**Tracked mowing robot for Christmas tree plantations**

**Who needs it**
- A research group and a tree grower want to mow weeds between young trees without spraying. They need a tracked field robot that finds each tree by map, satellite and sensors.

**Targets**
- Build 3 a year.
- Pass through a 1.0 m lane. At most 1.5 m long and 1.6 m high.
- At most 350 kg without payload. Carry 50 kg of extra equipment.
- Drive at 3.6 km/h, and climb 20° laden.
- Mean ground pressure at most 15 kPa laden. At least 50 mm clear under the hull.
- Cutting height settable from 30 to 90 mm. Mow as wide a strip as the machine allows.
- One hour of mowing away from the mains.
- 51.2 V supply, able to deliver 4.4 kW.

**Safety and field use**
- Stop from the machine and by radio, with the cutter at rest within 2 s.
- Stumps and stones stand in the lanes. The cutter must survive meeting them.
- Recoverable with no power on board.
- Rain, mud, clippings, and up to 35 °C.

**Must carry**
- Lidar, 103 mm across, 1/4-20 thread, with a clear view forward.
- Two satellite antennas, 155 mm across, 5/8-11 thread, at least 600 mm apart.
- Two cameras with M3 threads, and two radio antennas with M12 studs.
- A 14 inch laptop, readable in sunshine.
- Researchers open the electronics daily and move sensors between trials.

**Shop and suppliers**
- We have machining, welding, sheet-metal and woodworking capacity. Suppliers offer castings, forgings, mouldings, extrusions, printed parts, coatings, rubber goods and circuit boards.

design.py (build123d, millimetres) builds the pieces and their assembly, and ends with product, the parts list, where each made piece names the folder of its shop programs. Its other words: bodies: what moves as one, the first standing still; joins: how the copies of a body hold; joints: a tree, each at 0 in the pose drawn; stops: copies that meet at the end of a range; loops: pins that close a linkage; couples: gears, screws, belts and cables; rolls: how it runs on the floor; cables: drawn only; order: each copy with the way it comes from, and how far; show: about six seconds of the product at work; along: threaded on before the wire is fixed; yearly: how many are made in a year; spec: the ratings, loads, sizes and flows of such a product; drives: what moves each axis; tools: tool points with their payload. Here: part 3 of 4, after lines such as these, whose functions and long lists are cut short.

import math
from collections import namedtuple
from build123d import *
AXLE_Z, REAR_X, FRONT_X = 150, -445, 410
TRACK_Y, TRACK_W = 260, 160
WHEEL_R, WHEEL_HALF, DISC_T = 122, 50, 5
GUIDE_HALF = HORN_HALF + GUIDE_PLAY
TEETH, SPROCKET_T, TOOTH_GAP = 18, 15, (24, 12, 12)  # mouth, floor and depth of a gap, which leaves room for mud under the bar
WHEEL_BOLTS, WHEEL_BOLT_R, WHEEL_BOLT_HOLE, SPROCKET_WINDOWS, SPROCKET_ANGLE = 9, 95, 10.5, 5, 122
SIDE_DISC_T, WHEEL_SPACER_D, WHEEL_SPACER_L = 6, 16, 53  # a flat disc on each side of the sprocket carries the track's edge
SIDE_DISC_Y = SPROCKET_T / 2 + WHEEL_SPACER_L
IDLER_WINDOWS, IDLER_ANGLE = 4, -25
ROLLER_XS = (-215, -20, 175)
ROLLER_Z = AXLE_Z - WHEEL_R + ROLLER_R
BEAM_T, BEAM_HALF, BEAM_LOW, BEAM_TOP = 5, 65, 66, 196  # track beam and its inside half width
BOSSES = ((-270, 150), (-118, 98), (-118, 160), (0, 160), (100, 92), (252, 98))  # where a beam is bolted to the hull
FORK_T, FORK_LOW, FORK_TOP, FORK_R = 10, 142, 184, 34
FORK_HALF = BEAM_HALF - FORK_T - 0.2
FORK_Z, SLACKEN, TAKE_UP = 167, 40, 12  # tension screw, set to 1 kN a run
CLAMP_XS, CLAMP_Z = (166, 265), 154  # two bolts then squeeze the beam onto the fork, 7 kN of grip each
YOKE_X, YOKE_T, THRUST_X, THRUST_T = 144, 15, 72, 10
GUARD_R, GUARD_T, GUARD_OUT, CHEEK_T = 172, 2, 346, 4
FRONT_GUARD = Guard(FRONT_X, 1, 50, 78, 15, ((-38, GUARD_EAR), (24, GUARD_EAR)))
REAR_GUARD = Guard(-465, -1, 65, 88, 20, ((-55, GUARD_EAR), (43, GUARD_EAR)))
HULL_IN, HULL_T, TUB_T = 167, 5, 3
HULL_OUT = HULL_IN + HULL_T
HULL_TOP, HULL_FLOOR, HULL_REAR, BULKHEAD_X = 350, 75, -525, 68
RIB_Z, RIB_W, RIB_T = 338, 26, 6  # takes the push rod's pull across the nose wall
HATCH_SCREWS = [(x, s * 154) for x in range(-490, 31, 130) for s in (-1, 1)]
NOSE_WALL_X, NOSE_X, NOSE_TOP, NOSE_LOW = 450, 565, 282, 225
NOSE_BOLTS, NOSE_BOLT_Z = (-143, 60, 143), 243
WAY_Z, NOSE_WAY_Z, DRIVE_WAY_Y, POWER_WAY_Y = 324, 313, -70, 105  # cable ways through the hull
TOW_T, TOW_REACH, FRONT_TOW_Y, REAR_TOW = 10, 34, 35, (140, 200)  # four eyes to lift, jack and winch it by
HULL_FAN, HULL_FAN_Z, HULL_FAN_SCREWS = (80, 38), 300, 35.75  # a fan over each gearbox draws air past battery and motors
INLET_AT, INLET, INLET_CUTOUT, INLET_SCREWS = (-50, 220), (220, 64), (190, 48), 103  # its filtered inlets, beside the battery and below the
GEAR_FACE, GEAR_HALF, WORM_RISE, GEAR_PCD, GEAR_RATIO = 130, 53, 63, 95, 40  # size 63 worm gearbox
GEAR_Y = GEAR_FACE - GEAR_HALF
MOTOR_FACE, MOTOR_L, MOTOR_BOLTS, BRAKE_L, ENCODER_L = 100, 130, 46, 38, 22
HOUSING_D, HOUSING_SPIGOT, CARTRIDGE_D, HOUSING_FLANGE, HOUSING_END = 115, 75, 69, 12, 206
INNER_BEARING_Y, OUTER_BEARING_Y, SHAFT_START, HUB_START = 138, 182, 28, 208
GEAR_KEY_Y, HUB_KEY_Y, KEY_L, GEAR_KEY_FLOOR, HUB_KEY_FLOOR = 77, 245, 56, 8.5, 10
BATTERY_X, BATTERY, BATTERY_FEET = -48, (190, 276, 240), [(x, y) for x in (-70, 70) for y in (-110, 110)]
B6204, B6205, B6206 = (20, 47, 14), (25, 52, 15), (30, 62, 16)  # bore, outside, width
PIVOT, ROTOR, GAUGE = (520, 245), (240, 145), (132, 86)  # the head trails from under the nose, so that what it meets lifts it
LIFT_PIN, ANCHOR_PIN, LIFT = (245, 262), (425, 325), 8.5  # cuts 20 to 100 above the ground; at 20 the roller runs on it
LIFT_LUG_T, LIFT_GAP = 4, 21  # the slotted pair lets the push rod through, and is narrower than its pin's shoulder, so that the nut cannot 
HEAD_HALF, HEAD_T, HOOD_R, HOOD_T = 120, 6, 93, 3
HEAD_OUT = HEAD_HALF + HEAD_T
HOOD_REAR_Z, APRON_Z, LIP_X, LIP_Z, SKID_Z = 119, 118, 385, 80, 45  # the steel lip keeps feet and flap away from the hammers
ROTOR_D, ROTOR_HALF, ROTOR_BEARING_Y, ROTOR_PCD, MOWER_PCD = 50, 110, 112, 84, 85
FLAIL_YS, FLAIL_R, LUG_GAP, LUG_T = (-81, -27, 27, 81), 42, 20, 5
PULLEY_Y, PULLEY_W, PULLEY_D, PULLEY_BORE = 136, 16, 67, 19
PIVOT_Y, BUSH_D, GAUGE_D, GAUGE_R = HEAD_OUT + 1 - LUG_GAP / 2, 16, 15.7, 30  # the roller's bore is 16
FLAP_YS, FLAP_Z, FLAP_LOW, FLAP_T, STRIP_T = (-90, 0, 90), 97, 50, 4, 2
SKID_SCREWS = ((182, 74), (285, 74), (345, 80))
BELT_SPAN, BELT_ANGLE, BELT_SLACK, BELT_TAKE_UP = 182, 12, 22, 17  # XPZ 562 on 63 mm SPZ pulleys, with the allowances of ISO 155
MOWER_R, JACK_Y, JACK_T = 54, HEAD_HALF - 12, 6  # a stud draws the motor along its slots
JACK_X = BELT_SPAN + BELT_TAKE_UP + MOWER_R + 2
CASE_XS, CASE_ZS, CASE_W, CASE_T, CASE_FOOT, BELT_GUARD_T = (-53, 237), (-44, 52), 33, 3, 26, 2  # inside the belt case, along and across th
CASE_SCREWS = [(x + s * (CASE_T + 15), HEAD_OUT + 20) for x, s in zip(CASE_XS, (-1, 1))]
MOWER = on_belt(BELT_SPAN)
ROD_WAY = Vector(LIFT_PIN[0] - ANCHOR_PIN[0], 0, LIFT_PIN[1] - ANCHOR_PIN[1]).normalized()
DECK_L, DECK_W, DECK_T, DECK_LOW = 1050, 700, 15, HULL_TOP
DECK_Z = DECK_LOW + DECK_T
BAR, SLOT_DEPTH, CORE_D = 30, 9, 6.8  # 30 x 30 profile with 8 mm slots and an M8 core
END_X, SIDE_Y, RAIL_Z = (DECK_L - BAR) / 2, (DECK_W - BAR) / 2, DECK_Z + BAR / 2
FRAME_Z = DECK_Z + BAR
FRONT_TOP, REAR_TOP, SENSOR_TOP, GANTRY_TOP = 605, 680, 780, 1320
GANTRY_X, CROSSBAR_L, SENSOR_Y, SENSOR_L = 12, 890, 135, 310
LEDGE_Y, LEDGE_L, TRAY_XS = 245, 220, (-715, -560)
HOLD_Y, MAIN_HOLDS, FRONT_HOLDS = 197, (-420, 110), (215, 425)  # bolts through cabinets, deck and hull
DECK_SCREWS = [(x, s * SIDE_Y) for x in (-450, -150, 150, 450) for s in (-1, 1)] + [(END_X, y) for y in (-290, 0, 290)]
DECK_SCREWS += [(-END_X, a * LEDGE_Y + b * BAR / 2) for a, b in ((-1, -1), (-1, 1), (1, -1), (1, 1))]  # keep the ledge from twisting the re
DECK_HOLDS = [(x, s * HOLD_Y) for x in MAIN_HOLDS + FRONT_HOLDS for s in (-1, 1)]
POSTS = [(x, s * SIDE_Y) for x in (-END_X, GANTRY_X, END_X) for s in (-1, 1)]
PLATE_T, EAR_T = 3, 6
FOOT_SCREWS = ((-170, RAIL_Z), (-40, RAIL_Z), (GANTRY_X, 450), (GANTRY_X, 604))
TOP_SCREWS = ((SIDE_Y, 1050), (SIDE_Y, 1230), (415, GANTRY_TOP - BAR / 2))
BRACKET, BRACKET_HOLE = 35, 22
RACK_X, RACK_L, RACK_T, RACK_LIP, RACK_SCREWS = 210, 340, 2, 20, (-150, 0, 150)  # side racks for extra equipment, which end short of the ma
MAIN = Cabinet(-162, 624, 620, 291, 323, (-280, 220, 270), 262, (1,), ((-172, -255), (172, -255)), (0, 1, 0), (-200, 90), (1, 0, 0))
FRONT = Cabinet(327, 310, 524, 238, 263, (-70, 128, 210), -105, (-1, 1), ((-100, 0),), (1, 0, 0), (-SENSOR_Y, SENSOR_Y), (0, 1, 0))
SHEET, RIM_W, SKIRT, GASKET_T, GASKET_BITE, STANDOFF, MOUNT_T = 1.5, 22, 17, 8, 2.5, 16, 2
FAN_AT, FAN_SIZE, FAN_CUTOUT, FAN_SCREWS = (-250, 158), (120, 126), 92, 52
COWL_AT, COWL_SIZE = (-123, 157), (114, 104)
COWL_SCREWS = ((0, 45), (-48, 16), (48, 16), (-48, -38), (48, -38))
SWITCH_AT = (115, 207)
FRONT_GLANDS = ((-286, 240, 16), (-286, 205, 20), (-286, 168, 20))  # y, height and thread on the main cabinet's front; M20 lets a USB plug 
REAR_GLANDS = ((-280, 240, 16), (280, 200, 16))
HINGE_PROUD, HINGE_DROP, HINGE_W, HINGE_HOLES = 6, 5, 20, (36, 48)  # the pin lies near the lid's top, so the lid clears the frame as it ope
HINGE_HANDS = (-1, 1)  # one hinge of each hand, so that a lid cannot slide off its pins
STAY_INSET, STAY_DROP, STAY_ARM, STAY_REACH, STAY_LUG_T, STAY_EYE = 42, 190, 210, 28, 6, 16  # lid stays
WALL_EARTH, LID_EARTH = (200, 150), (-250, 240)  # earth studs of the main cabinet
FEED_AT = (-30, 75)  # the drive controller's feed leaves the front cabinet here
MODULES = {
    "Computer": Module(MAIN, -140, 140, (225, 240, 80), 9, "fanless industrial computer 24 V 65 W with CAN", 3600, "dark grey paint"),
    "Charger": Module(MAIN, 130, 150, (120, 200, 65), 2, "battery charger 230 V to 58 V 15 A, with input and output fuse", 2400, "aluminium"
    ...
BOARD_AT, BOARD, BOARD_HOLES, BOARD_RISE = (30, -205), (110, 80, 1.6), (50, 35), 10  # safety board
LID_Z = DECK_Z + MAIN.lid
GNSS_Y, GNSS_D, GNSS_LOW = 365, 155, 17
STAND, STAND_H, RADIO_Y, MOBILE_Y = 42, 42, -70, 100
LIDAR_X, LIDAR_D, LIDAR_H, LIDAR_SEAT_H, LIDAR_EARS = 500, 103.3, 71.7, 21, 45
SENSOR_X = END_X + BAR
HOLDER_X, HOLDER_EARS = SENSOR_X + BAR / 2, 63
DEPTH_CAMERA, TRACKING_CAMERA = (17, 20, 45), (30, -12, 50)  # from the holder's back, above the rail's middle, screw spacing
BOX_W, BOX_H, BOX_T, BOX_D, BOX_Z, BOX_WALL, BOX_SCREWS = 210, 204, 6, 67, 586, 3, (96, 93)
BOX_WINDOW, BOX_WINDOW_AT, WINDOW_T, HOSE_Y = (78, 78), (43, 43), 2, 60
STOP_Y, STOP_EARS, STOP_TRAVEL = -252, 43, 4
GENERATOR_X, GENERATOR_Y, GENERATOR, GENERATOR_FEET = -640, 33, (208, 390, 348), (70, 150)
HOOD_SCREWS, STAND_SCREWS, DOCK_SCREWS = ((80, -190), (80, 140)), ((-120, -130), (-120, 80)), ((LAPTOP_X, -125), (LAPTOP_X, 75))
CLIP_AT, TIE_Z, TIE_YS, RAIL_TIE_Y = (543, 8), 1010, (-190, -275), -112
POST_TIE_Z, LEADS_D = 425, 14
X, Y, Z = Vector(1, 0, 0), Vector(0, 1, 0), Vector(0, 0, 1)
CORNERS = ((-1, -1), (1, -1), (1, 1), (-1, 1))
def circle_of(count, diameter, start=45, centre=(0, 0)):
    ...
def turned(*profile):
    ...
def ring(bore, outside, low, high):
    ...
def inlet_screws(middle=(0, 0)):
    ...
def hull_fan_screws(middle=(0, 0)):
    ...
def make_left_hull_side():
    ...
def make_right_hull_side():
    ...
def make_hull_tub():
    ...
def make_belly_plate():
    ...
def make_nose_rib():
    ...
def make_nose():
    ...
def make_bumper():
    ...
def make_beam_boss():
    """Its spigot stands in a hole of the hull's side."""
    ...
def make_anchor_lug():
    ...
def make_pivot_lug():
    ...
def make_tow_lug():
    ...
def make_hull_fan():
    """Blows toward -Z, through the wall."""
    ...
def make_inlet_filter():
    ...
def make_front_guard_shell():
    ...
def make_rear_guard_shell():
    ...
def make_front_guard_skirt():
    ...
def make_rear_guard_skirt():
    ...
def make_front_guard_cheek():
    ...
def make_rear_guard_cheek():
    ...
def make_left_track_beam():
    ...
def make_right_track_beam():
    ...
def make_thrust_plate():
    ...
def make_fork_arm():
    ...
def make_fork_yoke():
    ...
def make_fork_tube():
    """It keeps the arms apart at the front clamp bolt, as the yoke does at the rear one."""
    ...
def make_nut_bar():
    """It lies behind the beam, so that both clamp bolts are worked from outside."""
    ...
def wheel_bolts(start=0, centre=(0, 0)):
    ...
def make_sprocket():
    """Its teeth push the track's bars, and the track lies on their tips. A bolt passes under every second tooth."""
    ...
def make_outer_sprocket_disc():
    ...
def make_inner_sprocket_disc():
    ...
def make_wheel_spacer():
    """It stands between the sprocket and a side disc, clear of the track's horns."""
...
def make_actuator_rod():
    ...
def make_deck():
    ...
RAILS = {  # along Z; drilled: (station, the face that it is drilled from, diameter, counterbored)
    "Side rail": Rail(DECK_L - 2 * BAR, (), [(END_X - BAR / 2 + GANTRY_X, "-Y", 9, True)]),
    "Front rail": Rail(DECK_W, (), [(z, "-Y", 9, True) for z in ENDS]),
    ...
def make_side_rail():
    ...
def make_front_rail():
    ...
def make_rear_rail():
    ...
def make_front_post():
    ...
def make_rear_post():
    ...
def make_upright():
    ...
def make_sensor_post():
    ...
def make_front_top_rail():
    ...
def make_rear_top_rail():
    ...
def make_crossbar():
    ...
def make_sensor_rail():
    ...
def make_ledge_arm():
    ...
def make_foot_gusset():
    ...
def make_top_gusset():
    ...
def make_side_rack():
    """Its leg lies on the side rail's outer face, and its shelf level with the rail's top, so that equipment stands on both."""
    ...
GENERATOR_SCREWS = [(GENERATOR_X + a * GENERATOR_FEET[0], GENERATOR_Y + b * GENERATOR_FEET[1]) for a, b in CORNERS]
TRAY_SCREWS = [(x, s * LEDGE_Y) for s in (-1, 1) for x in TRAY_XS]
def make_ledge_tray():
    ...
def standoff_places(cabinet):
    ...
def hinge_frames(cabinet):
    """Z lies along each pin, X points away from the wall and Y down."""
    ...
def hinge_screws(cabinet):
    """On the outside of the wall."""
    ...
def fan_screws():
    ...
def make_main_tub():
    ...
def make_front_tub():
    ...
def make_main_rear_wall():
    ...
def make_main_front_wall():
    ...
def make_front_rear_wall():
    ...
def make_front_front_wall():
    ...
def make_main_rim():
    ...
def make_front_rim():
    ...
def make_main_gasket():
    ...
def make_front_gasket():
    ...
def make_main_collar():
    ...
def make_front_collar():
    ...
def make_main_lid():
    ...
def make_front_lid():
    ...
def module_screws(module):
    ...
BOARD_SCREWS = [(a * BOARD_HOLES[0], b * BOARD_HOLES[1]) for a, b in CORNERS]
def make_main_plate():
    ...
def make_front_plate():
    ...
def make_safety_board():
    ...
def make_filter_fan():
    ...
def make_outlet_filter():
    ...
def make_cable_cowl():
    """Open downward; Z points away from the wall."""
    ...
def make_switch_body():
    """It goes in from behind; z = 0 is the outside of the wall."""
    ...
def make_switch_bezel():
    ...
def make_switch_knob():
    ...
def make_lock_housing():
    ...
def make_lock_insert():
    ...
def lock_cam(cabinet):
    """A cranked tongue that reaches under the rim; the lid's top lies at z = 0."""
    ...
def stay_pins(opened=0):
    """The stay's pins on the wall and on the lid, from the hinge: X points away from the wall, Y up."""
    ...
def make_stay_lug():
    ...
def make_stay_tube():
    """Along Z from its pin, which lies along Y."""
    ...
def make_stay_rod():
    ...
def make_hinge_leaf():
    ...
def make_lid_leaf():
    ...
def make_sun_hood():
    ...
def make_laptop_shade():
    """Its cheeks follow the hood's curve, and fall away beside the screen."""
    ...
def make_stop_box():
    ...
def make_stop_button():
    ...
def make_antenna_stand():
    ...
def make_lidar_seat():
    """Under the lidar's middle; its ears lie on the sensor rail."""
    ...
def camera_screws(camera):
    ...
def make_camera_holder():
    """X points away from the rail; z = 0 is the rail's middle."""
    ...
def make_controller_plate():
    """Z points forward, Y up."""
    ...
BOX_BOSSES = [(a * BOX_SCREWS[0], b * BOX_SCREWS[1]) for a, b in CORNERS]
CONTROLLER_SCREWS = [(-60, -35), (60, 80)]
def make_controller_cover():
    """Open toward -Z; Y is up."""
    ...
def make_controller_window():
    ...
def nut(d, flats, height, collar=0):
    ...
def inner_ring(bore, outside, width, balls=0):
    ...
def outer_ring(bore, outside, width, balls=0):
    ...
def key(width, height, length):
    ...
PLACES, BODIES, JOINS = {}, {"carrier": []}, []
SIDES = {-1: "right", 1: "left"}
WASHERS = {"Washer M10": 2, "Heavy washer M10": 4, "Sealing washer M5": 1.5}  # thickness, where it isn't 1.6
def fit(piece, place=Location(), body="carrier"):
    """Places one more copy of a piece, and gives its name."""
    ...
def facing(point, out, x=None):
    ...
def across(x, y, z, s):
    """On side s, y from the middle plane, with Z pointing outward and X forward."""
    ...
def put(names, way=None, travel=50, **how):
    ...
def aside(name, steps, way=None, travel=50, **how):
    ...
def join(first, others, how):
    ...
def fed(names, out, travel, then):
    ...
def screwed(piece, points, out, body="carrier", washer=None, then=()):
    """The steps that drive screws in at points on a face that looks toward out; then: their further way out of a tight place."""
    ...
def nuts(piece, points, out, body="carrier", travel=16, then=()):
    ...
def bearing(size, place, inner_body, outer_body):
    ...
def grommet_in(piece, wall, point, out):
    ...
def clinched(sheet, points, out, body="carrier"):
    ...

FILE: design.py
def hull_steps():
    tub, nose, rib = fit("Hull tub"), fit("Nose"), fit("Nose rib", Pos(0, 0, RIB_Z))
    sides = {s: fit(f"{SIDES[s].title()} hull side", Pos(0, s * HULL_IN, 0)) for s in SIDES}
    anchors = [fit("Anchor lug", Pos(0, y, 0)) for y in CLEVIS]
    hung = [fit("Pivot lug", Pos(PIVOT[0], s * PIVOT_Y + y, PIVOT[1])) for s in SIDES for y in CLEVIS]
    hung += [fit("Tow lug", Pos(PIVOT[0], s * FRONT_TOW_Y - TOW_T / 2, NOSE_TOP - TUB_T - TOW_REACH)) for s in SIDES]
    behind = [fit("Tow lug", Pos(HULL_REAR - TOW_REACH, s * REAR_TOW[0] - TOW_T / 2, REAR_TOW[1]) * Rot(0, 90, 0)) for s in SIDES]
    join(nose, [rib, *anchors, *hung], "weld"), join(rib, anchors, "weld"), join(tub, behind, "weld")
    steps = [put(tub), put(behind, -X)]
    for s, side in sides.items():
        bosses = [fit("Beam boss", across(x, HULL_OUT, z, s)) for x, z in BOSSES]
        welded = [fit("Weld nut M8", facing((x, s * HOLD_Y, HULL_TOP - HULL_T), -Z)) for x in MAIN_HOLDS + FRONT_HOLDS]
        join(side, [tub, rib, nose, *bosses, *welded], "weld")
        steps += [put(side, Y * s), put(bosses, Y * s), put(welded, -Z, 10),
                  clinched(side, [(g.x + g.way * x, s * HULL_IN, AXLE_Z + z) for g in (FRONT_GUARD, REAR_GUARD) for x, z in g.screws], Y * -s)]
    steps += aside("nose", [put(nose), put(rib, -X), put(anchors, -X), put(hung, -Z, 70)], X, 170)
    steps.append(clinched(tub, [(x, y, HULL_FLOOR) for x, y in HATCH_SCREWS], Z))
    bolts = [(NOSE_X, y, NOSE_BOLT_Z) for y in NOSE_BOLTS]
    steps += [put(fit("Bumper"), -Z, 60), *screwed("Bolt M8x20", bolts, X), *nuts("Lock nut M8", [(x - 2 * TUB_T, y, z) for x, y, z in bolts], -X)]
    for s in SIDES:
        steps += [put(fit("Hull fan", facing((HULL_REAR + TUB_T, s * GEAR_Y, HULL_FAN_Z), X, Y)), X, 20),
                  *screwed("Tapping screw", [(HULL_REAR, y, z) for y, z in hull_fan_screws((s * GEAR_Y, HULL_FAN_Z))], -X),
                  put(fit("Inlet filter", across(INLET_AT[0], HULL_OUT, INLET_AT[1], s)), Y * s, 20),
                  *screwed("Button screw M4x10", [(x, s * HULL_IN, z) for x, z in inlet_screws(INLET_AT)], Y * -s)]
    steps += [grommet_in("Hull grommet", tub, (BULKHEAD_X, y, WAY_Z), X) for y in (DRIVE_WAY_Y, POWER_WAY_Y)]
    return steps + [grommet_in("Hull grommet", nose, (NOSE_WALL_X, DRIVE_WAY_Y, NOSE_WAY_Z), X)]


CLEVIS = (LUG_GAP / 2, -LUG_GAP / 2 - LUG_T)  # where the two lugs of a pair start


def pinned(middle, out, body, then=()):
    """A shoulder screw through a pair of lugs, its head toward out."""
    reach, further = out * (LUG_GAP / 2 + LUG_T), 45 if then else 0
    return [fed(fit("Shoulder screw 10x30", facing(Vector(middle) + reach, out), body), out, 44 + further, then),
            *nuts("Lock nut M8", [Vector(middle) - reach], -out, body, 16 + further, then)]


def rotor_steps():
    axis = across(ROTOR[0], 0, ROTOR[1], 1)
    shaft = fit("Rotor shaft", axis, "rotor")
    steps = [put(shaft)]
    for y, angle in ROTOR_LUGS:
        place = axis * Rot(0, 0, angle) * Pos(0, 0, y - LUG_T / 2)
        lug = fit("Rotor lug", place, "rotor")
        join(shaft, lug, "weld")
        steps.append(put(lug, Plane(place).x_dir, 10))
    for k, (y, angle) in enumerate(FLAILS):
        place = axis * Rot(0, 0, angle) * Pos(FLAIL_R, 0, y)
        out = -Y if angle % 180 else Y  # the way in which its pin has room to draw out, with the rotor in place
        steps += [put(fit("Hammer", place, f"hammer {k + 1}"), Plane(place).x_dir, 40), *pinned(place.position, out, "rotor")]
    return shaft, steps


BELT_FRAME = Pos(ROTOR[0], 0, ROTOR[1]) * Rot(0, -BELT_ANGLE, 0)
BELT_WAY, BELT_UP = Plane(BELT_FRAME).x_dir, Plane(BELT_FRAME).z_dir
MOWER_FRAME = facing((MOWER[0], 0, MOWER[1]), Y, BELT_WAY)
MOWER_BRAKE = facing((MOWER[0], MOWER_END, MOWER[1]), -Y, X + Z)  # its plug points up and back
ACTUATOR_FRAME = facing((ANCHOR_PIN[0], 0, ANCHOR_PIN[1]), ROD_WAY, Y.cross(ROD_WAY))


def by_belt(along, y, aside=0):
    return Plane(BELT_FRAME).from_local_coords((along, y, aside))


def head_steps():
    hood, case, jack = fit("Flail hood", body="head"), fit("Belt case", BELT_FRAME, "head"), fit("Jack lug", BELT_FRAME * Pos(JACK_X, 0, 0), "head")
    sides = {s: fit("Head side", Pos(0, s * (HEAD_HALF + HEAD_T / 2) - HEAD_T / 2, 0), "head") for s in SIDES}
    lugs = [fit("Lift lug", Pos(0, y, 0), "head") for y in (LIFT_GAP / 2, -LIFT_GAP / 2 - LIFT_LUG_T)]
    join(hood, [*sides.values(), *lugs], "weld"), join(sides[1], [case, jack], "weld")
    shaft, rotor = rotor_steps()
    steps = [put(hood), put(lugs, Z), *[put(side, Y * s) for s, side in sides.items()], put(case, Y), put(jack, -Y, 20),
             clinched(case, [by_belt(x, y, CASE_ZS[0] + CASE_T) for x, y in CASE_SCREWS], BELT_UP, "head"),
             put(fit("Stone flap", Pos(LIP_X, 0, 0), "head"), X), put(fit("Flap strip", Pos(LIP_X + FLAP_T, 0, 0), "head"), X),
             *screwed("Button screw M6x16", [(LIP_X - HOOD_T, y, FLAP_Z) for y in FLAP_YS], -X, "head", then=[-Z * 150]),
             *nuts("Lock nut M6", [(LIP_X + FLAP_T + STRIP_T, y, FLAP_Z) for y in FLAP_YS], X, "head"), *aside("rotor", rotor, -Z, 200)]
    for s, side in sides.items():
        rings = bearing(6205, across(ROTOR[0], ROTOR_BEARING_Y, ROTOR[1], s), "rotor", "head")
        bush = fit("Pivot bush", across(PIVOT[0], 0, PIVOT[1], s), "head")
        join(rings[0], shaft, "press"), join(bush, side, "press")
        steps += [put(rings, Y * s, 60), put(fit("Rotor housing", across(ROTOR[0], 0, ROTOR[1], s), "head"), Y * s, 60),
                  *screwed("Button screw M6x12", [(x, s * (HEAD_OUT + ROTOR_FLANGE), z) for x, z in circle_of(4, ROTOR_PCD, centre=ROTOR)], Y * s, "head"), put(bush, Y * -s, 10),
                  put(fit("Skid", Pos(0, s * (HEAD_OUT + HEAD_T / 2) - HEAD_T / 2, 0), "head"), -Z, 60),
                  *screwed("Bolt M6x12", [(x, s * HEAD_HALF, z) for x, z in SKID_SCREWS], Y * -s, "head", then=[-Z * 60])]
    gauge = across(GAUGE[0], 0, GAUGE[1], 1)
    steps += aside("gauge roller", [put(fit("Gauge axle", gauge, "head")), put(fit("Gauge roller", gauge, "gauge roller"), Y, 260)], -X, 60)
    for s in SIDES:
        steps += screwed("Bolt M8x20", [(GAUGE[0], s * HEAD_OUT, GAUGE[1])], Y * s, "head")
    motor = [fit("Mower stator", MOWER_FRAME, "head"), fit("Mower brake", MOWER_BRAKE, "head"), fit("Mower rotor", across(MOWER[0], 0, MOWER[1], 1), "mower motor")]
    steps += [put(motor, path=[[0, -33, 0], [0, 0, 160]]), *screwed("Bolt M6x20", [(x, HEAD_OUT, z) for x, z in mower_bolts()], Y, "head", "Washer M6"),
              put(fit("Jack stud", facing(by_belt(BELT_SPAN + MOWER_R - 12, JACK_Y), -BELT_WAY), "head"), BELT_WAY, 40),
              put(fit("Washer M8", facing(by_belt(JACK_X + JACK_T, JACK_Y), BELT_WAY), "head"), BELT_WAY, 40),
              *nuts("Lock nut M8", [by_belt(JACK_X + JACK_T + 1.6, JACK_Y)], BELT_WAY, "head", 40)]
    for (x, z), body in ((ROTOR, "rotor"), (MOWER, "mower motor")):
        steps += [put(fit("Key 6x12", across(x + PULLEY_KEY[3], PULLEY_KEY[2], z, 1), body), X, 10), put(fit("Pulley", across(x, PULLEY_Y, z, 1), body), Y, 20),
                  *screwed("Button screw M6x12", [(x, PULLEY_Y + PULLEY_W, z)], Y, body, "Wide washer M6")]
    steps.append(put(fit("Belt", facing((ROTOR[0], PULLEY_Y, ROTOR[1]), Y, BELT_WAY), "head"), in_place="wound"))
    steps = aside("head", steps, -Z, 320)
    for s in SIDES:
        steps += pinned((PIVOT[0], s * PIVOT_Y, PIVOT[1]), Y * -s, "carrier")
    steps += [put(fit("Belt guard", BELT_FRAME, "head"), path=[list(BELT_UP * -45), list(X * 440)]),
              *screwed("Bolt M6x12", [by_belt(x, y, CASE_ZS[0] - BELT_GUARD_T) for x, y in CASE_SCREWS], -BELT_UP, "head", "Washer M6"),
              put([fit("Actuator case", ACTUATOR_FRAME, "actuator"), fit("Actuator rod", ACTUATOR_FRAME, "push rod")], path=[[-25, 0, 0], [0, 0, 110]])]
    return steps + pinned((ANCHOR_PIN[0], 0, ANCHOR_PIN[1]), -Y, "carrier", [-X * 20, Z * 60]) + pinned((LIFT_PIN[0], 0, LIFT_PIN[1]), -Y, "head")


MOTOR_X, MOTOR_Z = REAR_X + MOTOR_FACE, AXLE_Z + WORM_RISE


def drive_steps(s):
    side, out = SIDES[s], Y * s
    wheel, motor, axis = f"{side} sprocket", f"{side} motor", across(REAR_X, 0, AXLE_Z, s)
    gearbox = [fit("Gearbox case", Pos(REAR_X, s * GEAR_Y, AXLE_Z)), fit("Worm wheel", across(REAR_X, GEAR_Y, AXLE_Z, s), wheel),
               fit("Worm", facing((REAR_X, s * GEAR_Y, MOTOR_Z), X, Y), motor)]
    flange = facing((MOTOR_X, s * GEAR_Y, MOTOR_Z), X, Y)
    servo = [fit("Motor stator", flange), fit("Motor rotor", flange, motor), fit("Motor brake", flange * Pos(0, 0, MOTOR_L)), fit("Motor encoder", flange * Pos(0, 0, MOTOR_L + BRAKE_L))]
    outer, seal = fit("Outer housing", axis), fit("Shaft seal", axis * Pos(0, 0, HOUSING_END - 7))

    def on_flange(count, start, y):
        return [(x, s * y, z) for x, z in circle_of(count, GEAR_PCD, start, (REAR_X, AXLE_Z))]

    geared = [put(gearbox), put(servo, X, 50), *screwed("Cap screw M8x20", [(MOTOR_X + 10, s * GEAR_Y + a * MOTOR_BOLTS, MOTOR_Z + b * MOTOR_BOLTS) for a, b in CORNERS], X),
              put(fit("Inner housing", axis), out, 10), *screwed("Cap screw M8x40", on_flange(2, 90, HULL_IN - HOUSING_SINK), out)]
    steps = aside(f"{side} geared motor", geared, path=[list(out * -31), list(X * 15), list(Z * -260)]) + screwed("Cap screw M8x55", on_flange(2, 0, HULL_OUT), out)
    shaft = fit("Drive shaft", axis, wheel)
    rings = [bearing(6206, axis * Pos(0, 0, y), wheel, "carrier") for y in (INNER_BEARING_Y, OUTER_BEARING_Y)]
    join(shaft, [r[0] for r in rings], "press"), join(outer, seal, "press")
    spindle = [put(shaft), put(rings[0], -out, 135), put(rings[1], out, 130), put(fit("Key 8x56", axis * Pos(GEAR_KEY_FLOOR, 0, GEAR_KEY_Y), wheel), X, 10)]
    steps += aside(f"{side} cartridge", [put(outer), put(seal, out, 10), *aside(f"{side} drive shaft", spindle, -out, 170)], out, 160)
    steps += screwed("Cap screw M8x65", on_flange(4, 45, HULL_OUT + HOUSING_FLANGE), out)
    steps.append(put(fit("Seal sleeve", axis * Pos(0, 0, SLEEVE_START), wheel), out, 110))
    middle, face = axis * Pos(0, 0, TRACK_Y) * Rot(0, 0, -s * SPROCKET_ANGLE), SIDE_DISC_Y + SIDE_DISC_T
    hub, toothed = fit("Sprocket hub", axis * Pos(0, 0, HUB_START), wheel), fit("Sprocket", middle * Pos(0, 0, -SPROCKET_T / 2), wheel)
    join(hub, toothed, "weld")

    def at_bolts(y):
        return [Vector(x, s * (TRACK_Y + y), z) for x, z in wheel_bolts(SPROCKET_ANGLE, (REAR_X, AXLE_Z))]

    def spacers(way):
        return put([fit("Wheel spacer", facing(p, out * way), wheel) for p in at_bolts(way * SPROCKET_T / 2)], out * way, 80)

    sprocket = [put(hub), put(toothed, -out, 70), spacers(1), put(fit("Outer sprocket disc", middle * Pos(0, 0, SIDE_DISC_Y), wheel), out, 20),
                *screwed("Bolt M10x150", at_bolts(face), out, wheel, "Washer M10"), spacers(-1), put(fit("Inner sprocket disc", middle * Pos(0, 0, -face), wheel), -out, 30),
                put([fit("Washer M10", facing(p, -out), wheel) for p in at_bolts(-face)], -out, 20), *nuts("Lock nut M10", at_bolts(-face - WASHERS["Washer M10"]), -out, wheel)]
    steps += [put(fit("Key 8x56", axis * Pos(HUB_KEY_FLOOR, 0, HUB_KEY_Y), wheel), X, 10), *aside(wheel, sprocket, out, 150)]
    return steps + screwed("Bolt M10x25", [(REAR_X, s * (TRACK_Y + face), AXLE_Z)], out, wheel, "Washer M10")


def axle_steps(hub, kind, x, y, z, wheel, holder):
    """A fixed axle, two bearings and two spacers go into a hub."""
    steps = [put(fit(f"{kind} axle", facing((x, y, z), Y, X), holder), Y, 130)]
    for s in SIDES:
        rings = bearing(6204, facing((x, y + s * BEARING_STEP, z), Y * s, X), holder, wheel)
        join(rings[1], hub, "press")
        steps += [put(rings, Y * s, 30), put(fit(f"{kind} spacer", facing((x, y + s * WHEEL_HALF, z), Y * s, X), holder), Y * s, 15)]
    return steps

def track_steps(s):
    side, y, out = SIDES[s], s * TRACK_Y, Y * s
    fork, idler, tension = f"{side} fork", f"{side} idler", f"{side} tension screw"
    beam, thrust = fit(f"{side.title()} track beam", Pos(0, y, 0)), fit("Thrust plate", Pos(THRUST_X, y, 0))
    join(beam, thrust, "weld")
    steps = [put(beam), put(thrust, -Z, 140), *screwed("Bolt M12x110", [(THRUST_X, y, FORK_Z)], -X, tension)]
    for x in (0.3, 6.3):  # jammed against each other, they are the collar that takes the track's pull
        steps += nuts("Thin nut M12", [(THRUST_X + THRUST_T + x, y, FORK_Z)], X, tension, 110)
    hub = fit("Idler hub", across(FRONT_X, TRACK_Y, AXLE_Z, s), idler)
    discs = {f: fit("Idler disc", facing((FRONT_X, y + f * GUIDE_HALF, AXLE_Z), Y * f, X) * Rot(0, 0, -f * IDLER_ANGLE), idler) for f in SIDES}
    rims = {f: fit("Idler rim", facing((FRONT_X, y + f * GUIDE_HALF, AXLE_Z), Y * f, X), idler) for f in SIDES}
    yoke, arms = fit("Fork yoke", Pos(YOKE_X, y, 0), fork), {f: fit("Fork arm", Pos(0, y + f * (FORK_HALF + FORK_T / 2) - FORK_T / 2, 0), fork) for f in SIDES}
    tube = fit("Fork tube", facing((CLAMP_XS[1], y, CLAMP_Z), Y, X), fork)
    join(hub, discs.values(), "weld"), join(yoke, arms.values(), "weld"), join(tube, arms.values(), "weld"), join(discs[-1], rims[-1], "weld"), join(discs[1], rims[1], "weld")
    wheel = [put(hub), *[put(piece[f], Y * f, 25) for piece in (discs, rims) for f in SIDES], *axle_steps(hub, "Idler", FRONT_X, y, AXLE_Z, idler, fork)]
    slider = [put(yoke), put(arms[-1], -Y, 20), put(tube, Y, 20), put(arms[1], Y, 20), *aside(idler, wheel, X, 180)]
    for f in SIDES:
        slider += screwed("Bolt M10x25", [(FRONT_X, y + f * (FORK_HALF + FORK_T), AXLE_Z)], Y * f, fork, "Heavy washer M10")
    steps += [*aside(fork, slider, X, 180), put(fit("Nut bar", Pos(0, y - s * (BEAM_HALF + BEAM_T + FORK_T / 2) - FORK_T / 2, 0), fork), -out, 20),
              *screwed("Bolt M10x160", [(x, y + s * (BEAM_HALF + BEAM_T), CLAMP_Z) for x in CLAMP_XS], out, fork, "Heavy washer M10")]
    for k, x in enumerate(ROLLER_XS):
        body = f"{side} roller {k + 1}"
        roller = fit("Road roller", across(x, TRACK_Y, ROLLER_Z, s), body)
        steps += aside(body, [put(roller), *axle_steps(roller, "Roller", x, y, ROLLER_Z, body, "carrier")], -Z, 90)
    for f in SIDES:
        steps += screwed("Bolt M10x25", [(x, y + f * (BEAM_HALF + BEAM_T), ROLLER_Z) for x in ROLLER_XS], Y * f)
    steps = aside(f"{side} track beam", steps, out, 150) + screwed("Bolt M10x20", [(x, y - s * BEAM_HALF, z) for x, z in BOSSES], out, washer="Washer M10")
    steps.append(put(fit("Track", Pos(REAR_X, y, AXLE_Z)), in_place="wound"))
    for end, guard in (("Front", FRONT_GUARD), ("Rear", REAR_GUARD)):
        def at(middle, thickness=0):
            return Pos(guard.x, s * middle, AXLE_Z) * Rot(0, 0, 90 - 90 * guard.way) * Pos(0, -thickness / 2, 0)

        shell = fit(f"{end} guard shell", at((GUARD_OUT + HULL_OUT + CHEEK_T) / 2))
        skirt, cheek = fit(f"{end} guard skirt", at(GUARD_OUT + GUARD_T / 2, GUARD_T)), fit(f"{end} guard cheek", at(HULL_OUT + CHEEK_T / 2, CHEEK_T))
        join(shell, [skirt, cheek], "weld")
        steps += aside(f"{side} {end.lower()} guard", [put(shell), put(skirt, out, 20), put(cheek, -out, 20)], X * guard.way, 260)
        steps += screwed("Button screw M6x16", [(guard.x + guard.way * x, s * (HULL_OUT + CHEEK_T), AXLE_Z + z) for x, z in guard.screws], out)
    return steps


def battery_steps():
    under = HULL_FLOOR - 2 * TUB_T
    tray = [put(fit("Belly plate", Pos(0, 0, under))), put(fit("Battery", Pos(BATTERY_X, 0, under + TUB_T)), Z, 20),
            *screwed("Button screw M6x12", [(BATTERY_X + x, y, under) for x, y in BATTERY_FEET], -Z)]
    return aside("battery tray", tray, -Z, 270) + screwed("Button screw M6x12", [(x, y, under) for x, y in HATCH_SCREWS], -Z)


def rail(piece, start, along, way, slots=()):
    """A profile from start, with a slot nut behind each point of slots: (the face's direction, points)."""
    name = fit(piece, facing(start, along, Y if along == X else -X if along == Y else X))
    slid = [fit("Slot nut", facing(point, out, along)) for out, points in slots for point in points]
    return aside(name.lower().replace("-", " "), [put(name), put(slid, along, RAILS[piece].length + 20)], way, 40) if slid else [put(name, way, 40)]


def core_screws(points, out, then=()):
    """Through a counterbored profile, into the core of the next."""
    return screwed("Cap screw M8x40", [Vector(p) - out * SLOT_DEPTH for p in points], out, then=then)


def foot_points(s, proud=0):
    return [(x, s * (DECK_W / 2 + proud), z) for x, z in FOOT_SCREWS]


def rack_points(s, proud=0):
    return [(RACK_X + x, s * (DECK_W / 2 + proud), RAIL_Z) for x in RACK_SCREWS]


def top_points(s, proud=0):
    return [(GANTRY_X - BAR / 2 - proud, s * y, z) for y, z in TOP_SCREWS]


BAR_LOW, INNER_Y = GANTRY_TOP - BAR, SIDE_Y - BAR / 2
STOP_POINTS = [(-END_X, STOP_Y + s * STOP_EARS, REAR_TOP) for s in SIDES]


def frame_steps():
    steps = [put(fit("Deck", Pos(0, 0, DECK_LOW))), put([fit("Deck sleeve", Pos(x, y, DECK_LOW)) for x, y in DECK_SCREWS + DECK_HOLDS], Z, 20)]
    for s in SIDES:
        under = [(x, y, DECK_Z) for x, y in DECK_SCREWS if y == s * SIDE_Y]
        steps += rail("Side rail", (BAR / 2 - END_X, s * SIDE_Y, RAIL_Z), X, Z, [(-Z, under), (Y * s, foot_points(s)[:2] + rack_points(s))])
    for piece, x in (("Front rail", END_X), ("Rear rail", -END_X)):
        steps += rail(piece, (x, -DECK_W / 2, RAIL_Z), Y, Z, [(-Z, [(x, y, DECK_Z) for at, y in DECK_SCREWS if at == x])])
    steps += screwed("Cap screw M6x25", [(x, y, DECK_LOW) for x, y in DECK_SCREWS], -Z, washer="Wide washer M6")
    for s in SIDES:
        steps += rail("Front post", (END_X, s * SIDE_Y, FRAME_Z), Z, Z) + rail("Rear post", (-END_X, s * SIDE_Y, FRAME_Z), Z, Z)
        steps += rail("Upright", (GANTRY_X, s * SIDE_Y, FRAME_Z), Z, Z, [(Y * s, foot_points(s)[2:]), (-X, top_points(s)[:2]), (Y * -s, [(GANTRY_X, s * INNER_Y, BAR_LOW - BRACKET_HOLE)])])
        steps += rail("Ledge arm", (-DECK_L / 2 - LEDGE_L, s * LEDGE_Y, RAIL_Z), X, -X, [(-Z, [(x, s * LEDGE_Y, DECK_Z) for x in TRAY_XS])])
    steps += core_screws([(x, y, DECK_Z) for x, y in POSTS], -Z, [Z * -DECK_T])
    steps += core_screws([(BAR / 2 - END_X, s * LEDGE_Y, RAIL_Z) for s in SIDES], X, [X * 12, Z * 1000])
    steps += [put(fit("Ledge tray", Pos(0, 0, DECK_Z - PLATE_T)), -Z, 20), *screwed("Button screw M6x10", [(x, y, DECK_Z - PLATE_T) for x, y in TRAY_SCREWS], -Z)]
    for s in SIDES:
        steps += [put(fit("Foot gusset", Pos(0, s * (DECK_W + PLATE_T) / 2 - PLATE_T / 2, 0)), Y * s, 20), *screwed("Button screw M6x10", foot_points(s, PLATE_T), Y * s)]
        steps += [put(fit("Side rack", Pos(RACK_X, 0, 0) * Rot(0, 0, 90 - 90 * s)), Y * s, 20), *screwed("Button screw M6x10", rack_points(s, RACK_T), Y * s)]
    steps += rail("Rear top rail", (-END_X, -DECK_W / 2, REAR_TOP - BAR / 2), Y, Z, [(Z, STOP_POINTS)]) + core_screws([(-END_X, s * SIDE_Y, REAR_TOP) for s in SIDES], Z)
    return aside("deck", steps, Z, 100)


def inside(cabinet, x, y, z):
    return Vector(cabinet.x + x, y, DECK_Z + z)


def hinge_places(cabinet):
    return [Pos(cabinet.x, 0, DECK_Z) * Location(frame) for frame in hinge_frames(cabinet)]


def stay_points(cabinet):
    """Both pins, on the faces of their lugs."""
    way, side = Vector(cabinet.hinge_way), Vector(cabinet.stay_side)
    half = Vector(cabinet.length, cabinet.width) / 2
    on_axis = inside(cabinet, 0, 0, cabinet.lid - HINGE_DROP) + way * (way.dot(half) + HINGE_PROUD) + side * (side.dot(half) - STAY_INSET)
    return [on_axis + way * pin.X + Z * pin.Y for pin in stay_pins()]


def stay_lug(cabinet, end, body="carrier"):
    side, foot = Vector(cabinet.stay_side), Z if end else Vector(cabinet.hinge_way)
    return fit("Stay lug", facing(stay_points(cabinet)[end], side, side.cross(foot)), body)


def earth_stud(sheet, point, inward, body):
    """The ring terminals lie under the washer, on bare metal."""
    stud, face = fit("Earth stud", facing(point, inward), body), point + inward * SHEET
    join(stud, sheet, "press")
    return [put(stud, -inward, 20), put(fit("Washer M6", facing(face, inward), body), inward, 16), *nuts("Lock nut M6", [face + inward * 1.6], inward, body)]


def cabinet_steps(cabinet, name, holds):
    here, top = Pos(cabinet.x, 0, DECK_Z), STANDOFF + MOUNT_T
    tub, rim = fit(f"{name} tub", here), fit(f"{name} rim", here * Pos(0, 0, cabinet.height - SHEET))
    rear, front = fit(f"{name} rear wall", here * Pos(-cabinet.length / 2, 0, 0)), fit(f"{name} front wall", here * Pos(cabinet.length / 2 - SHEET, 0, 0))
    collars = [fit(f"{name} collar", here * Rot(0, 0, angle)) for angle in (0, 180)]
    standoffs = [fit("Standoff M6", here * Pos(x, y, 0)) for x, y in standoff_places(cabinet)]
    lug = stay_lug(cabinet, 0)
    join(tub if cabinet is MAIN else front, lug, "weld"), join(tub, [rear, front, rim], "weld"), join(rim, [rear, front, *collars], "weld"), join(tub, standoffs, "press")
    box = [put(tub), put(rear, -X, 20), put(front, X, 20), put(lug, -Vector(cabinet.hinge_way), 20), put(rim, Z, 20), put(collars[0], Z, 40), put(collars[1], Z, 40), put(standoffs, -Z, 20),
           *[grommet_in("Large grommet", tub, inside(cabinet, cabinet.way_x, s * POWER_WAY_Y, SHEET), Z) for s in cabinet.ways]]
    steps = aside(f"{name.lower()} cabinet", box, Z, 950) + screwed("Bolt M8x30", [(x, s * HOLD_Y, DECK_Z + SHEET) for x in holds for s in SIDES], Z, washer="Washer M8")
    mount = fit(f"{name} plate", here * Pos(0, 0, STANDOFF))
    modules = {n: m for n, m in MODULES.items() if m.cabinet is cabinet}
    wired = [put(mount), put([fit(n, here * Pos(m.x, m.y, top)) for n, m in modules.items()], Z, 20),
             *screwed("Button screw M4x8", [inside(cabinet, m.x + x, m.y + y, STANDOFF) for m in modules.values() for x, y in module_screws(m)], -Z)]
    if cabinet is MAIN:
        posts = [inside(MAIN, BOARD_AT[0] + x, BOARD_AT[1] + y, STANDOFF) for x, y in BOARD_SCREWS]
        pressed = [fit("Standoff M3", Pos(p)) for p in posts]
        join(mount, pressed, "press")
        wired += [put(pressed, -Z, 15), put(fit("Safety board", Pos(inside(MAIN, *BOARD_AT, STANDOFF + BOARD_RISE))), Z, 20), *screwed("Cap screw M3x6", [p + Z * (BOARD_RISE + BOARD[2]) for p in posts], Z)]
    steps += aside(f"{name.lower()} plate", wired, Z, 320) + screwed("Button screw M6x12", [inside(cabinet, x, y, top) for x, y in standoff_places(cabinet)], Z)
    steps += main_fittings(tub, rear) if cabinet is MAIN else front_fittings(front)
    return steps + lid_steps(cabinet, name)


def main_fittings(tub, rear):
    half, steps = MAIN.width / 2, earth_stud(rear, inside(MAIN, -MAIN.length / 2, *WALL_EARTH), X, "carrier")
    for s, glands in ((1, FRONT_GLANDS), (-1, REAR_GLANDS)):
        for y, z, size in glands:
            p, piece = inside(MAIN, s * MAIN.length / 2, y, z), "Gland" if size == 16 else "Split gland"
            steps += [put(fit(piece, facing(p, X * s, Z)), X * s, 12), *nuts(f"{piece} nut", [p - X * s * SHEET], X * -s, travel=40, then=[Y * (-y / 4), Z * 200])]
    for s, piece in ((-1, "Filter fan"), (1, "Outlet filter")):
        steps += [put(fit(piece, facing(inside(MAIN, FAN_AT[0], s * half, FAN_AT[1]), Y * s, X * -s)), Y * s, 50),
                  *screwed("Button screw M4x6", [inside(MAIN, x, s * (half - SHEET), z) for x, z in fan_screws()], Y * -s, then=[Vector(30, -50 * s, 0), Z * 250])]
    cowl = inside(MAIN, COWL_AT[0], -half, COWL_AT[1])
    steps += [grommet_in("Large grommet", tub, cowl, -Y), put(fit("Cable cowl", facing(cowl, -Y, X)), -Y, 20), *screwed("Tapping screw", [cowl + Vector(x, -3, z) for x, z in COWL_SCREWS], -Y)]
    return steps


SWITCH_POINT = inside(FRONT, SWITCH_AT[0], -FRONT.width / 2, SWITCH_AT[1])
FEED_POINT = inside(FRONT, FRONT.length / 2, *FEED_AT)


def front_fittings(wall):
    place = facing(SWITCH_POINT, -Y, X)
    return [put([fit("Main switch", place), fit("Main switch knob", place, "main switch")], path=[[0, 50, 0], [-20, 0, 0], [0, 0, 120]]),
            *nuts("Switch bezel", [SWITCH_POINT], -Y, travel=25), grommet_in("Small grommet", wall, FEED_POINT, X)]


def lock_bodies(cabinet, name):
    return {f"{name.lower()} lock {k}": inside(cabinet, x, y, cabinet.lid) for k, (x, y) in enumerate(cabinet.locks, 1)}


def lid_steps(cabinet, name):
    top, way, side, body = Pos(cabinet.x, 0, DECK_Z + cabinet.lid), Vector(cabinet.hinge_way), Vector(cabinet.stay_side), f"{name.lower()} lid"
    lid, gasket, lug = fit(f"{name} lid", top, body), fit(f"{name} gasket", top * Pos(0, 0, -SHEET - GASKET_T), body), stay_lug(cabinet, 1, body)
    leaves = [fit("Lid hinge leaf", place * Pos(0, 0, hand * (HINGE_W + 0.4)), body) for place, hand in zip(hinge_places(cabinet), HINGE_HANDS)]
    join(lid, [*leaves, lug], "weld"), join(lid, gasket, "glue")
    steps, locks = [put(lid), put(leaves, way, 20), put(lug, -Z, 20), put(gasket, -Z, 50)], lock_bodies(cabinet, name)
    for lock, p in locks.items():
        steps += [put([fit("Lock housing", Pos(p), body), fit("Lock insert", Pos(p), lock)], Z, 25), *nuts("Ring nut", [p - Z * SHEET], -Z, body, 25),
                  put(fit(f"{name} lock cam", facing(p, Z, -way), lock), -Z, 20), *screwed("Button screw M6x12", [p - Z * 23], -Z, lock)]
    if cabinet is MAIN:
        on, under = Pos(0, 0, LID_Z), LID_Z - SHEET
        steps += earth_stud(lid, inside(MAIN, *LID_EARTH, MAIN.lid), -Z, body)
        for piece, places in (("Laptop shade", STAND_SCREWS), ("Sun hood", HOOD_SCREWS)):
            steps += [put(fit(piece, on, body), path=[[0, 0, 15], [250, 0, 0]]), *screwed("Button screw M5x12", [(x, y, LID_Z + SHEET) for x, y in places], Z, body),
                      put([fit("Sealing washer M5", facing((x, y, under), -Z), body) for x, y in places], -Z, 12),
                      *nuts("Lock nut M5", [(x, y, under - WASHERS["Sealing washer M5"]) for x, y in places], -Z, body)]
        steps += [put(fit("Laptop", on, body), -X, 200), *screwed("Button screw M5x12", [(x, y, under) for x, y in DOCK_SCREWS], -Z, body, "Sealing washer M5")]
    foot, head = stay_points(cabinet)
    stay = facing(foot - side * (STAY_EYE / 2), head - foot, side.cross(head - foot))
    steps = [put([fit("Stay tube", stay, f"{name.lower()} stay"), fit("Stay rod", stay, f"{name.lower()} stay rod")], path=[list(side * -10), [0, 0, 30], list(way * -25), [0, 0, 300]]),
             put(fit("Shoulder screw 8x16", facing(foot - side * STAY_EYE, -side)), path=[list(side * -45), [0, 0, 40], list(way * -15), [0, 0, 260]]),
             *aside(body, steps, path=[list(way * 9), [0, 0, 700]])]
    lifted = {copy: [0, 0, 900] for holder in (body, *locks) for copy in BODIES[holder]}
    steps.append(put(fit("Shoulder screw 8x16", facing(head - side * STAY_EYE, -side), body), path=[list(side * -30), [0, 0, 100]], aside=lifted))
    fixed_leaves = [fit("Cabinet hinge leaf", place) for place in hinge_places(cabinet)]
    steps += [put(fixed_leaves, path=[list(way * 2), [0, 0, 80]]), *screwed("Tapping screw", [inside(cabinet, *p) + way * 3 for p in hinge_screws(cabinet)], way)]
    for place, leaf, hand in zip(hinge_places(cabinet), fixed_leaves, HINGE_HANDS):
        pin = fit("Hinge pin", place * Pos(0, 0, min(hand, 0) * HINGE_W))
        join(pin, leaf, "press")
        steps.append(put(pin, Plane(place).z_dir * -hand, 42))
    return steps


def sensor_steps():
    front, rail_z = DECK_L / 2, SENSOR_TOP - BAR / 2
    box_points = [(front, s * 88, FRONT_TOP - BAR / 2) for s in SIDES]
    steps = rail("Front top rail", (END_X, -DECK_W / 2, FRONT_TOP - BAR / 2), Y, Z, [(X, box_points)])[0]["steps"]
    for s in SIDES:
        steps += rail("Sensor post", (END_X, s * SENSOR_Y, FRONT_TOP), Z, Z, [(X, [(front, s * SENSOR_Y, rail_z)])])
    steps += core_screws([(END_X, s * SENSOR_Y, FRONT_TOP - BAR) for s in SIDES], -Z)
    steps = aside("sensor post", steps, Z, 60) + core_screws([(END_X, s * SIDE_Y, FRONT_TOP) for s in SIDES], Z)
    ears, wings = [(SENSOR_X, s * LIDAR_EARS, SENSOR_TOP) for s in SIDES], [(HOLDER_X, s * HOLDER_EARS, rail_z) for s in SIDES]
    steps += rail("Sensor rail", (SENSOR_X, -SENSOR_L / 2, rail_z), Y, X, [(Z, ears), (X, wings)])
    steps += screwed("Cap screw M6x30", [(HOLDER_X - SLOT_DEPTH, s * SENSOR_Y, rail_z) for s in SIDES], X, washer="Washer M6")
    seat, puck = Pos(LIDAR_X, 0, SENSOR_TOP), Pos(LIDAR_X, 0, SENSOR_TOP + LIDAR_SEAT_H)
    steps += aside("lidar", [put(fit("Lidar seat", seat)), put([fit("Lidar", puck), fit("Lidar window", puck)], Z, 20), put(fit("Lidar screw", facing((LIDAR_X, 0, SENSOR_TOP + 9), -Z)), -Z, 30)], Z, 20)
    steps += screwed("Button screw M6x16", [Vector(p) + Z * EAR_T for p in ears], Z, washer="Washer M6")
    cameras = [put(fit("Camera holder", Pos(HOLDER_X, 0, rail_z)))]
    for piece, camera in (("Depth camera", DEPTH_CAMERA), ("Tracking camera", TRACKING_CAMERA)):
        place = Pos(HOLDER_X + camera[0], 0, rail_z + camera[1])
        cameras += [put([fit(piece, place), fit(f"{piece} glass", place)], X, 30), *screwed("Cap screw M3x8", [(HOLDER_X + camera[0] - 5, y, rail_z + z) for y, z in camera_screws(camera)], -X)]
    steps += aside("cameras", cameras, X, 20) + screwed("Button screw M6x16", [Vector(p) + X * EAR_T for p in wings], X, washer="Washer M6")
    back = facing((front, 0, BOX_Z), X, Y)
    face = back * Pos(0, 0, BOX_T)
    steps += aside("controller", [put(fit("Controller plate", back)), put(fit("Drive controller", face), X, 20), *screwed("Button screw M4x12", [(front, y, BOX_Z + z) for y, z in CONTROLLER_SCREWS], -X)], X, 20)
    steps += screwed("Button screw M6x16", [Vector(p) + X * BOX_T for p in box_points], X, washer="Washer M6")
    cover, window = fit("Controller cover", face), fit("Controller window", face * Pos(0, BOX_WINDOW_AT[1], BOX_D - BOX_WALL - WINDOW_T))
    join(cover, window, "glue")
    steps += aside("controller cover", [put(cover), put(window, -X, 80)], X, 70)
    return steps + screwed("Cap screw M4x12", [(front + BOX_T + 6, y, BOX_Z + z) for y, z in BOX_BOSSES], X)


def gantry_steps():
    on_top = [(GANTRY_X, y, GANTRY_TOP) for y in (-GNSS_Y, GNSS_Y, RADIO_Y, MOBILE_Y)]
    under = [(GANTRY_X, s * (INNER_Y - BRACKET_HOLE), BAR_LOW) for s in SIDES]
    steps = rail("Crossbar", (GANTRY_X, -CROSSBAR_L / 2, GANTRY_TOP - BAR / 2), Y, Z, [(Z, on_top), (-X, [top_points(s)[2] for s in SIDES]), (-Z, under)])
    steps += core_screws([(GANTRY_X, s * SIDE_Y, GANTRY_TOP) for s in SIDES], Z)
    for s, point in zip(SIDES, under):
        steps += [put(fit("Top gusset", Pos(GANTRY_X - (BAR + PLATE_T) / 2, 0, 0) * Rot(0, 0, 90 - 90 * s) * Pos(-PLATE_T / 2, 0, 0)), -X, 20), *screwed("Button screw M6x10", top_points(s, PLATE_T), -X),
                  put(fit("Corner bracket", facing((GANTRY_X, s * INNER_Y, BAR_LOW), -Z, Y * -s)), -Z, 20), *screwed("Button screw M6x12", [Vector(point) - Z * 4], -Z, then=[Vector(0, -20 * s, -20), X * 60]),
                  *screwed("Button screw M6x12", [(GANTRY_X, s * (INNER_Y - 4), BAR_LOW - BRACKET_HOLE)], Y * -s, then=[Vector(0, -20 * s, -20), X * 60])]
    steps += [put([fit("Antenna stud", Pos(p)) for p in on_top[:2]], Z, 10), put([fit("Satellite antenna", Pos(p) * Pos(0, 0, GNSS_LOW)) for p in on_top[:2]], Z, 20),
              put([fit("Antenna stand", Pos(p)) for p in on_top[2:]], Z, 10), *screwed("Button screw M6x16", [Vector(p) + Z * EAR_T for p in on_top[2:]], Z, washer="Washer M6"),
              put([fit(piece, Pos(p) * Pos(0, 0, STAND_H)) for piece, p in zip(("Radio antenna", "Mobile antenna"), on_top[2:])], Z, 15),
              put([fit("Thin nut M12", facing(Vector(p) + Z * (STAND_H - 4), -Z)) for p in on_top[2:]], path=[[0, 0, -10], [50, 0, 0]])]
    return steps


def last_steps():
    stop = Pos(-END_X, STOP_Y, REAR_TOP)
    steps = [put(fit("Generator", Pos(GENERATOR_X, GENERATOR_Y, DECK_Z)), -X, 230), *screwed("Button screw M6x12", [(x, y, DECK_Z - PLATE_T) for x, y in GENERATOR_SCREWS], -Z),
             put([fit("Stop box", stop), fit("Stop button", stop, "stop button")], Z, 20), *screwed("Button screw M6x12", [Vector(p) + Z * 3 for p in STOP_POINTS], Z, washer="Washer M6")]
    clip, drive, mast = fit("Conduit clip", Pos(*CLIP_AT, NOSE_TOP)), fit("Drive conduit"), fit("Mast conduit")
    ties = [fit("Cable tie", facing((GANTRY_X, -SIDE_Y, TIE_Z), Z, -Y)), *[fit("Cable tie", facing((GANTRY_X, y, GANTRY_TOP - BAR / 2), Y, X)) for y in TIE_YS]]
    join(clip, drive, "clamp"), join(mast, ties, "tie"), join(ties[0], "Upright-1", "tie"), join("Crossbar-1", ties[1:], "tie")
    post_tie, rail_tie = fit("Post tie", facing((END_X, -SIDE_Y, POST_TIE_Z), Z, Y)), fit("Post tie", facing((SENSOR_X, RAIL_TIE_Y, SENSOR_TOP - BAR / 2), Y, Z))
    join(post_tie, "Front post-1", "tie"), join(rail_tie, "Sensor rail-1", "tie")
    steps += [put(clip, Z, 10), *screwed("Button screw M6x12", [(*CLIP_AT, NOSE_TOP + 2)], Z), *nuts("Lock nut M6", [(*CLIP_AT, NOSE_TOP - TUB_T)], -Z)]
    return steps + [put(drive, in_place="threaded"), put(mast, in_place="threaded"), put([*ties, post_tie, rail_tie], in_place="tied")]


ORDER = (hull_steps() + head_steps() + drive_steps(-1) + drive_steps(1) + track_steps(-1) + track_steps(1) + battery_steps() + frame_steps()
         + cabinet_steps(MAIN, "Main", MAIN_HOLDS) + cabinet_steps(FRONT, "Front", FRONT_HOLDS) + sensor_steps() + gantry_steps() + last_steps())


def copies(piece, shape):
    return [place * shape for place in PLACES[piece]]


if __name__ == "__main__":
    assembly = Compound(children=[
        *copies("Left hull side", make_left_hull_side()),  # Left hull side
        *copies("Right hull side", make_right_hull_side()),  # Right hull side
        *copies("Hull tub", make_hull_tub()),  # Hull tub
        *copies("Nose", make_nose()),  # Nose
        *copies("Bumper", make_bumper()),  # Bumper
        *copies("Beam boss", make_beam_boss()),  # Beam boss
        *copies("Anchor lug", make_anchor_lug()),  # Anchor lug
        *copies("Nose rib", make_nose_rib()),  # Nose rib
        *copies("Pivot lug", make_pivot_lug()),  # Pivot lug
        *copies("Tow lug", make_tow_lug()),  # Tow lug
        *copies("Belly plate", make_belly_plate()),  # Belly plate
        *copies("Front guard shell", make_front_guard_shell()),  # Front guard shell
        *copies("Rear guard shell", make_rear_guard_shell()),  # Rear guard shell
        *copies("Front guard skirt", make_front_guard_skirt()),  # Front guard skirt
        *copies("Rear guard skirt", make_rear_guard_skirt()),  # Rear guard skirt
        *copies("Front guard cheek", make_front_guard_cheek()),  # Front guard cheek
        *copies("Rear guard cheek", make_rear_guard_cheek()),  # Rear guard cheek
        *copies("Left track beam", make_left_track_beam()),  # Left track beam
        *copies("Right track beam", make_right_track_beam()),  # Right track beam
        *copies("Thrust plate", make_thrust_plate()),  # Thrust plate
        *copies("Fork arm", make_fork_arm()),  # Fork arm
        *copies("Fork yoke", make_fork_yoke()),  # Fork yoke
        *copies("Fork tube", make_fork_tube()),  # Fork tube
        *copies("Nut bar", make_nut_bar()),  # Nut bar
        *copies("Outer sprocket disc", make_outer_sprocket_disc()),  # Outer sprocket disc
        *copies("Inner sprocket disc", make_inner_sprocket_disc()),  # Inner sprocket disc
        *copies("Sprocket", make_sprocket()),  # Sprocket
        *copies("Sprocket hub", make_sprocket_hub()),  # Sprocket hub
        *copies("Wheel spacer", make_wheel_spacer()),  # Wheel spacer
        *copies("Idler disc", make_idler_disc()),  # Idler disc
        *copies("Idler rim", make_idler_rim()),  # Idler rim
        *copies("Idler hub", make_idler_hub()),  # Idler hub
        *copies("Road roller", make_road_roller()),  # Road roller
        *copies("Roller axle", make_roller_axle()),  # Roller axle
        *copies("Idler axle", make_idler_axle()),  # Idler axle
        *copies("Roller spacer", make_roller_spacer()),  # Roller spacer
        *copies("Idler spacer", make_idler_spacer()),  # Idler spacer
        *copies("Drive shaft", make_drive_shaft()),  # Drive shaft
        *copies("Seal sleeve", make_seal_sleeve()),  # Seal sleeve
        *copies("Inner housing", make_inner_housing()),  # Inner housing
        *copies("Outer housing", make_outer_housing()),  # Outer housing
        *copies("Head side", make_head_side()),  # Head side
        *copies("Skid", make_skid()),  # Skid
        *copies("Flail hood", make_flail_hood()),  # Flail hood
        *copies("Lift lug", make_lift_lug()),  # Lift lug
        *copies("Jack lug", make_jack_lug()),  # Jack lug
        *copies("Stone flap", make_stone_flap()),  # Stone flap
        *copies("Flap strip", make_flap_strip()),  # Flap strip
        *copies("Rotor shaft", make_rotor_shaft()),  # Rotor shaft
        *copies("Rotor lug", make_rotor_lug()),  # Rotor lug
        *copies("Rotor housing", make_rotor_housing()),  # Rotor housing
        *copies("Belt case", make_belt_case()),  # Belt case
        *copies("Belt guard", make_belt_guard()),  # Belt guard
        *copies("Pivot bush", make_pivot_bush()),  # Pivot bush
        *copies("Gauge axle", make_gauge_axle()),  # Gauge axle
        *copies("Gauge roller", make_gauge_roller()),  # Gauge roller
        *copies("Deck", make_deck()),  # Deck
        *copies("Side rail", make_side_rail()),  # Side rail
        *copies("Front rail", make_front_rail()),  # Front rail
        *copies("Rear rail", make_rear_rail()),  # Rear rail
        *copies("Front post", make_front_post()),  # Front post
        *copies("Rear post", make_rear_post()),  # Rear post
        *copies("Upright", make_upright()),  # Upright
        *copies("Sensor post", make_sensor_post()),  # Sensor post
        *copies("Front top rail", make_front_top_rail()),  # Front top rail
        *copies("Rear top rail", make_rear_top_rail()),  # Rear top rail
        *copies("Crossbar", make_crossbar()),  # Crossbar
        *copies("Sensor rail", make_sensor_rail()),  # Sensor rail
        *copies("Ledge arm", make_ledge_arm()),  # Ledge arm
        *copies("Foot gusset", make_foot_gusset()),  # Foot gusset
        *copies("Top gusset", make_top_gusset()),  # Top gusset
        *copies("Ledge tray", make_ledge_tray()),  # Ledge tray
        *copies("Side rack", make_side_rack()),  # Side rack
        *copies("Main tub", make_main_tub()),  # Main tub
        *copies("Front tub", make_front_tub()),  # Front tub
        *copies("Main rear wall", make_main_rear_wall()),  # Main rear wall
        *copies("Main front wall", make_main_front_wall()),  # Main front wall
        *copies("Front rear wall", make_front_rear_wall()),  # Front rear wall
        *copies("Front front wall", make_front_front_wall()),  # Front front wall
        *copies("Main rim", make_main_rim()),  # Main rim
        *copies("Front rim", make_front_rim()),  # Front rim
        *copies("Main collar", make_main_collar()),  # Main collar
        *copies("Front collar", make_front_collar()),  # Front collar
        *copies("Main lid", make_main_lid()),  # Main lid
        *copies("Front lid", make_front_lid()),  # Front lid
        *copies("Stay lug", make_stay_lug()),  # Stay lug
        *copies("Main gasket", make_main_gasket()),  # Main gasket
        *copies("Front gasket", make_front_gasket()),  # Front gasket
        *copies("Main plate", make_main_plate()),  # Main plate
        *copies("Front plate", make_front_plate()),  # Front plate
        *copies("Safety board", make_safety_board()),  # Safety board
        *copies("Cable cowl", make_cable_cowl()),  # Cable cowl
        *copies("Sun hood", make_sun_hood()),  # Sun hood
        *copies("Laptop shade", make_laptop_shade()),  # Laptop shade
        *copies("Antenna stand", make_antenna_stand()),  # Antenna stand
        *copies("Lidar seat", make_lidar_seat()),  # Lidar seat
        *copies("Camera holder", make_camera_holder()),  # Camera holder
        *copies("Controller plate", make_controller_plate()),  # Controller plate
        *copies("Controller cover", make_controller_cover()),  # Controller cover
        *copies("Controller window", make_controller_window()),  # Controller window
        *copies("Track", make_track()),  # Track
        *copies("Gearbox case", make_gearbox_case()),  # Gearbox case
        *copies("Worm wheel", make_worm_wheel()),  # Worm wheel
        *copies("Worm", make_worm()),  # Worm
        *copies("Motor stator", make_motor_stator()),  # Motor stator
        *copies("Motor rotor", make_motor_rotor()),  # Motor rotor
        *copies("Motor brake", make_motor_brake()),  # Motor brake
        *copies("Motor encoder", make_motor_encoder()),  # Motor encoder
        *copies("Shaft seal", turned(*ring(SLEEVE_D + 0.1, 52, 0, 7))),  # Shaft seal
        *copies("Inner ring 6206", inner_ring(*B6206, balls=8)),  # Inner ring 6206
        *copies("Outer ring 6206", outer_ring(*B6206, balls=8)),  # Outer ring 6206
        *copies("Inner ring 6205", inner_ring(*B6205)),  # Inner ring 6205
        *copies("Outer ring 6205", outer_ring(*B6205)),  # Outer ring 6205
        *copies("Inner ring 6204", inner_ring(*B6204)),  # Inner ring 6204
        *copies("Outer ring 6204", outer_ring(*B6204)),  # Outer ring 6204
        *copies("Key 8x56", key(8, 7, KEY_L)),  # Key 8x56
        *copies("Key 6x12", key(6, 6, 12)),  # Key 6x12
        *copies("Battery", make_battery()),  # Battery
        *copies("Hull fan", make_hull_fan()),  # Hull fan
        *copies("Inlet filter", make_inlet_filter()),  # Inlet filter
        *copies("Hammer", make_hammer()),  # Hammer
        *copies("Pulley", make_pulley()),  # Pulley
        *copies("Belt", make_belt()),  # Belt
        *copies("Mower stator", make_mower_stator()),  # Mower stator
        *copies("Mower rotor", make_mower_rotor()),  # Mower rotor
        *copies("Mower brake", make_motor_brake()),  # Mower brake
        *copies("Jack stud", turned((0, 0), (4, 0), (4, -70), (0, -70))),  # Jack stud
        *copies("Actuator case", make_actuator_case()),  # Actuator case
        *copies("Actuator rod", make_actuator_rod()),  # Actuator rod
        *copies("Filter fan", make_filter_fan()),  # Filter fan
        *copies("Outlet filter", make_outlet_filter()),  # Outlet filter

        *copies("Main switch", make_switch_body()),  # Main switch
        *copies("Main switch knob", make_switch_knob()),  # Main switch knob
        *copies("Switch bezel", make_switch_bezel()),  # Switch bezel
        *copies("Stop box", make_stop_box()),  # Stop box
        *copies("Stop button", make_stop_button()),  # Stop button
        *copies("Lock housing", make_lock_housing()),  # Lock housing
        *copies("Lock insert", make_lock_insert()),  # Lock insert
        *copies("Stay tube", make_stay_tube()),  # Stay tube
        *copies("Stay rod", make_stay_rod()),  # Stay rod
        *copies("Earth stud", turned((0, 0), (3, 0), (3, 16), (0, 16))),  # Earth stud
        *copies("Main lock cam", lock_cam(MAIN)),  # Main lock cam
        *copies("Front lock cam", lock_cam(FRONT)),  # Front lock cam
        *copies("Ring nut", nut(22, 27, 5)),  # Ring nut
        *copies("Cabinet hinge leaf", make_hinge_leaf()),  # Cabinet hinge leaf
        *copies("Lid hinge leaf", make_lid_leaf()),  # Lid hinge leaf
        *copies("Hinge pin", turned((0, 0), (2.5, 0), (2.5, 40), (0, 40))),  # Hinge pin
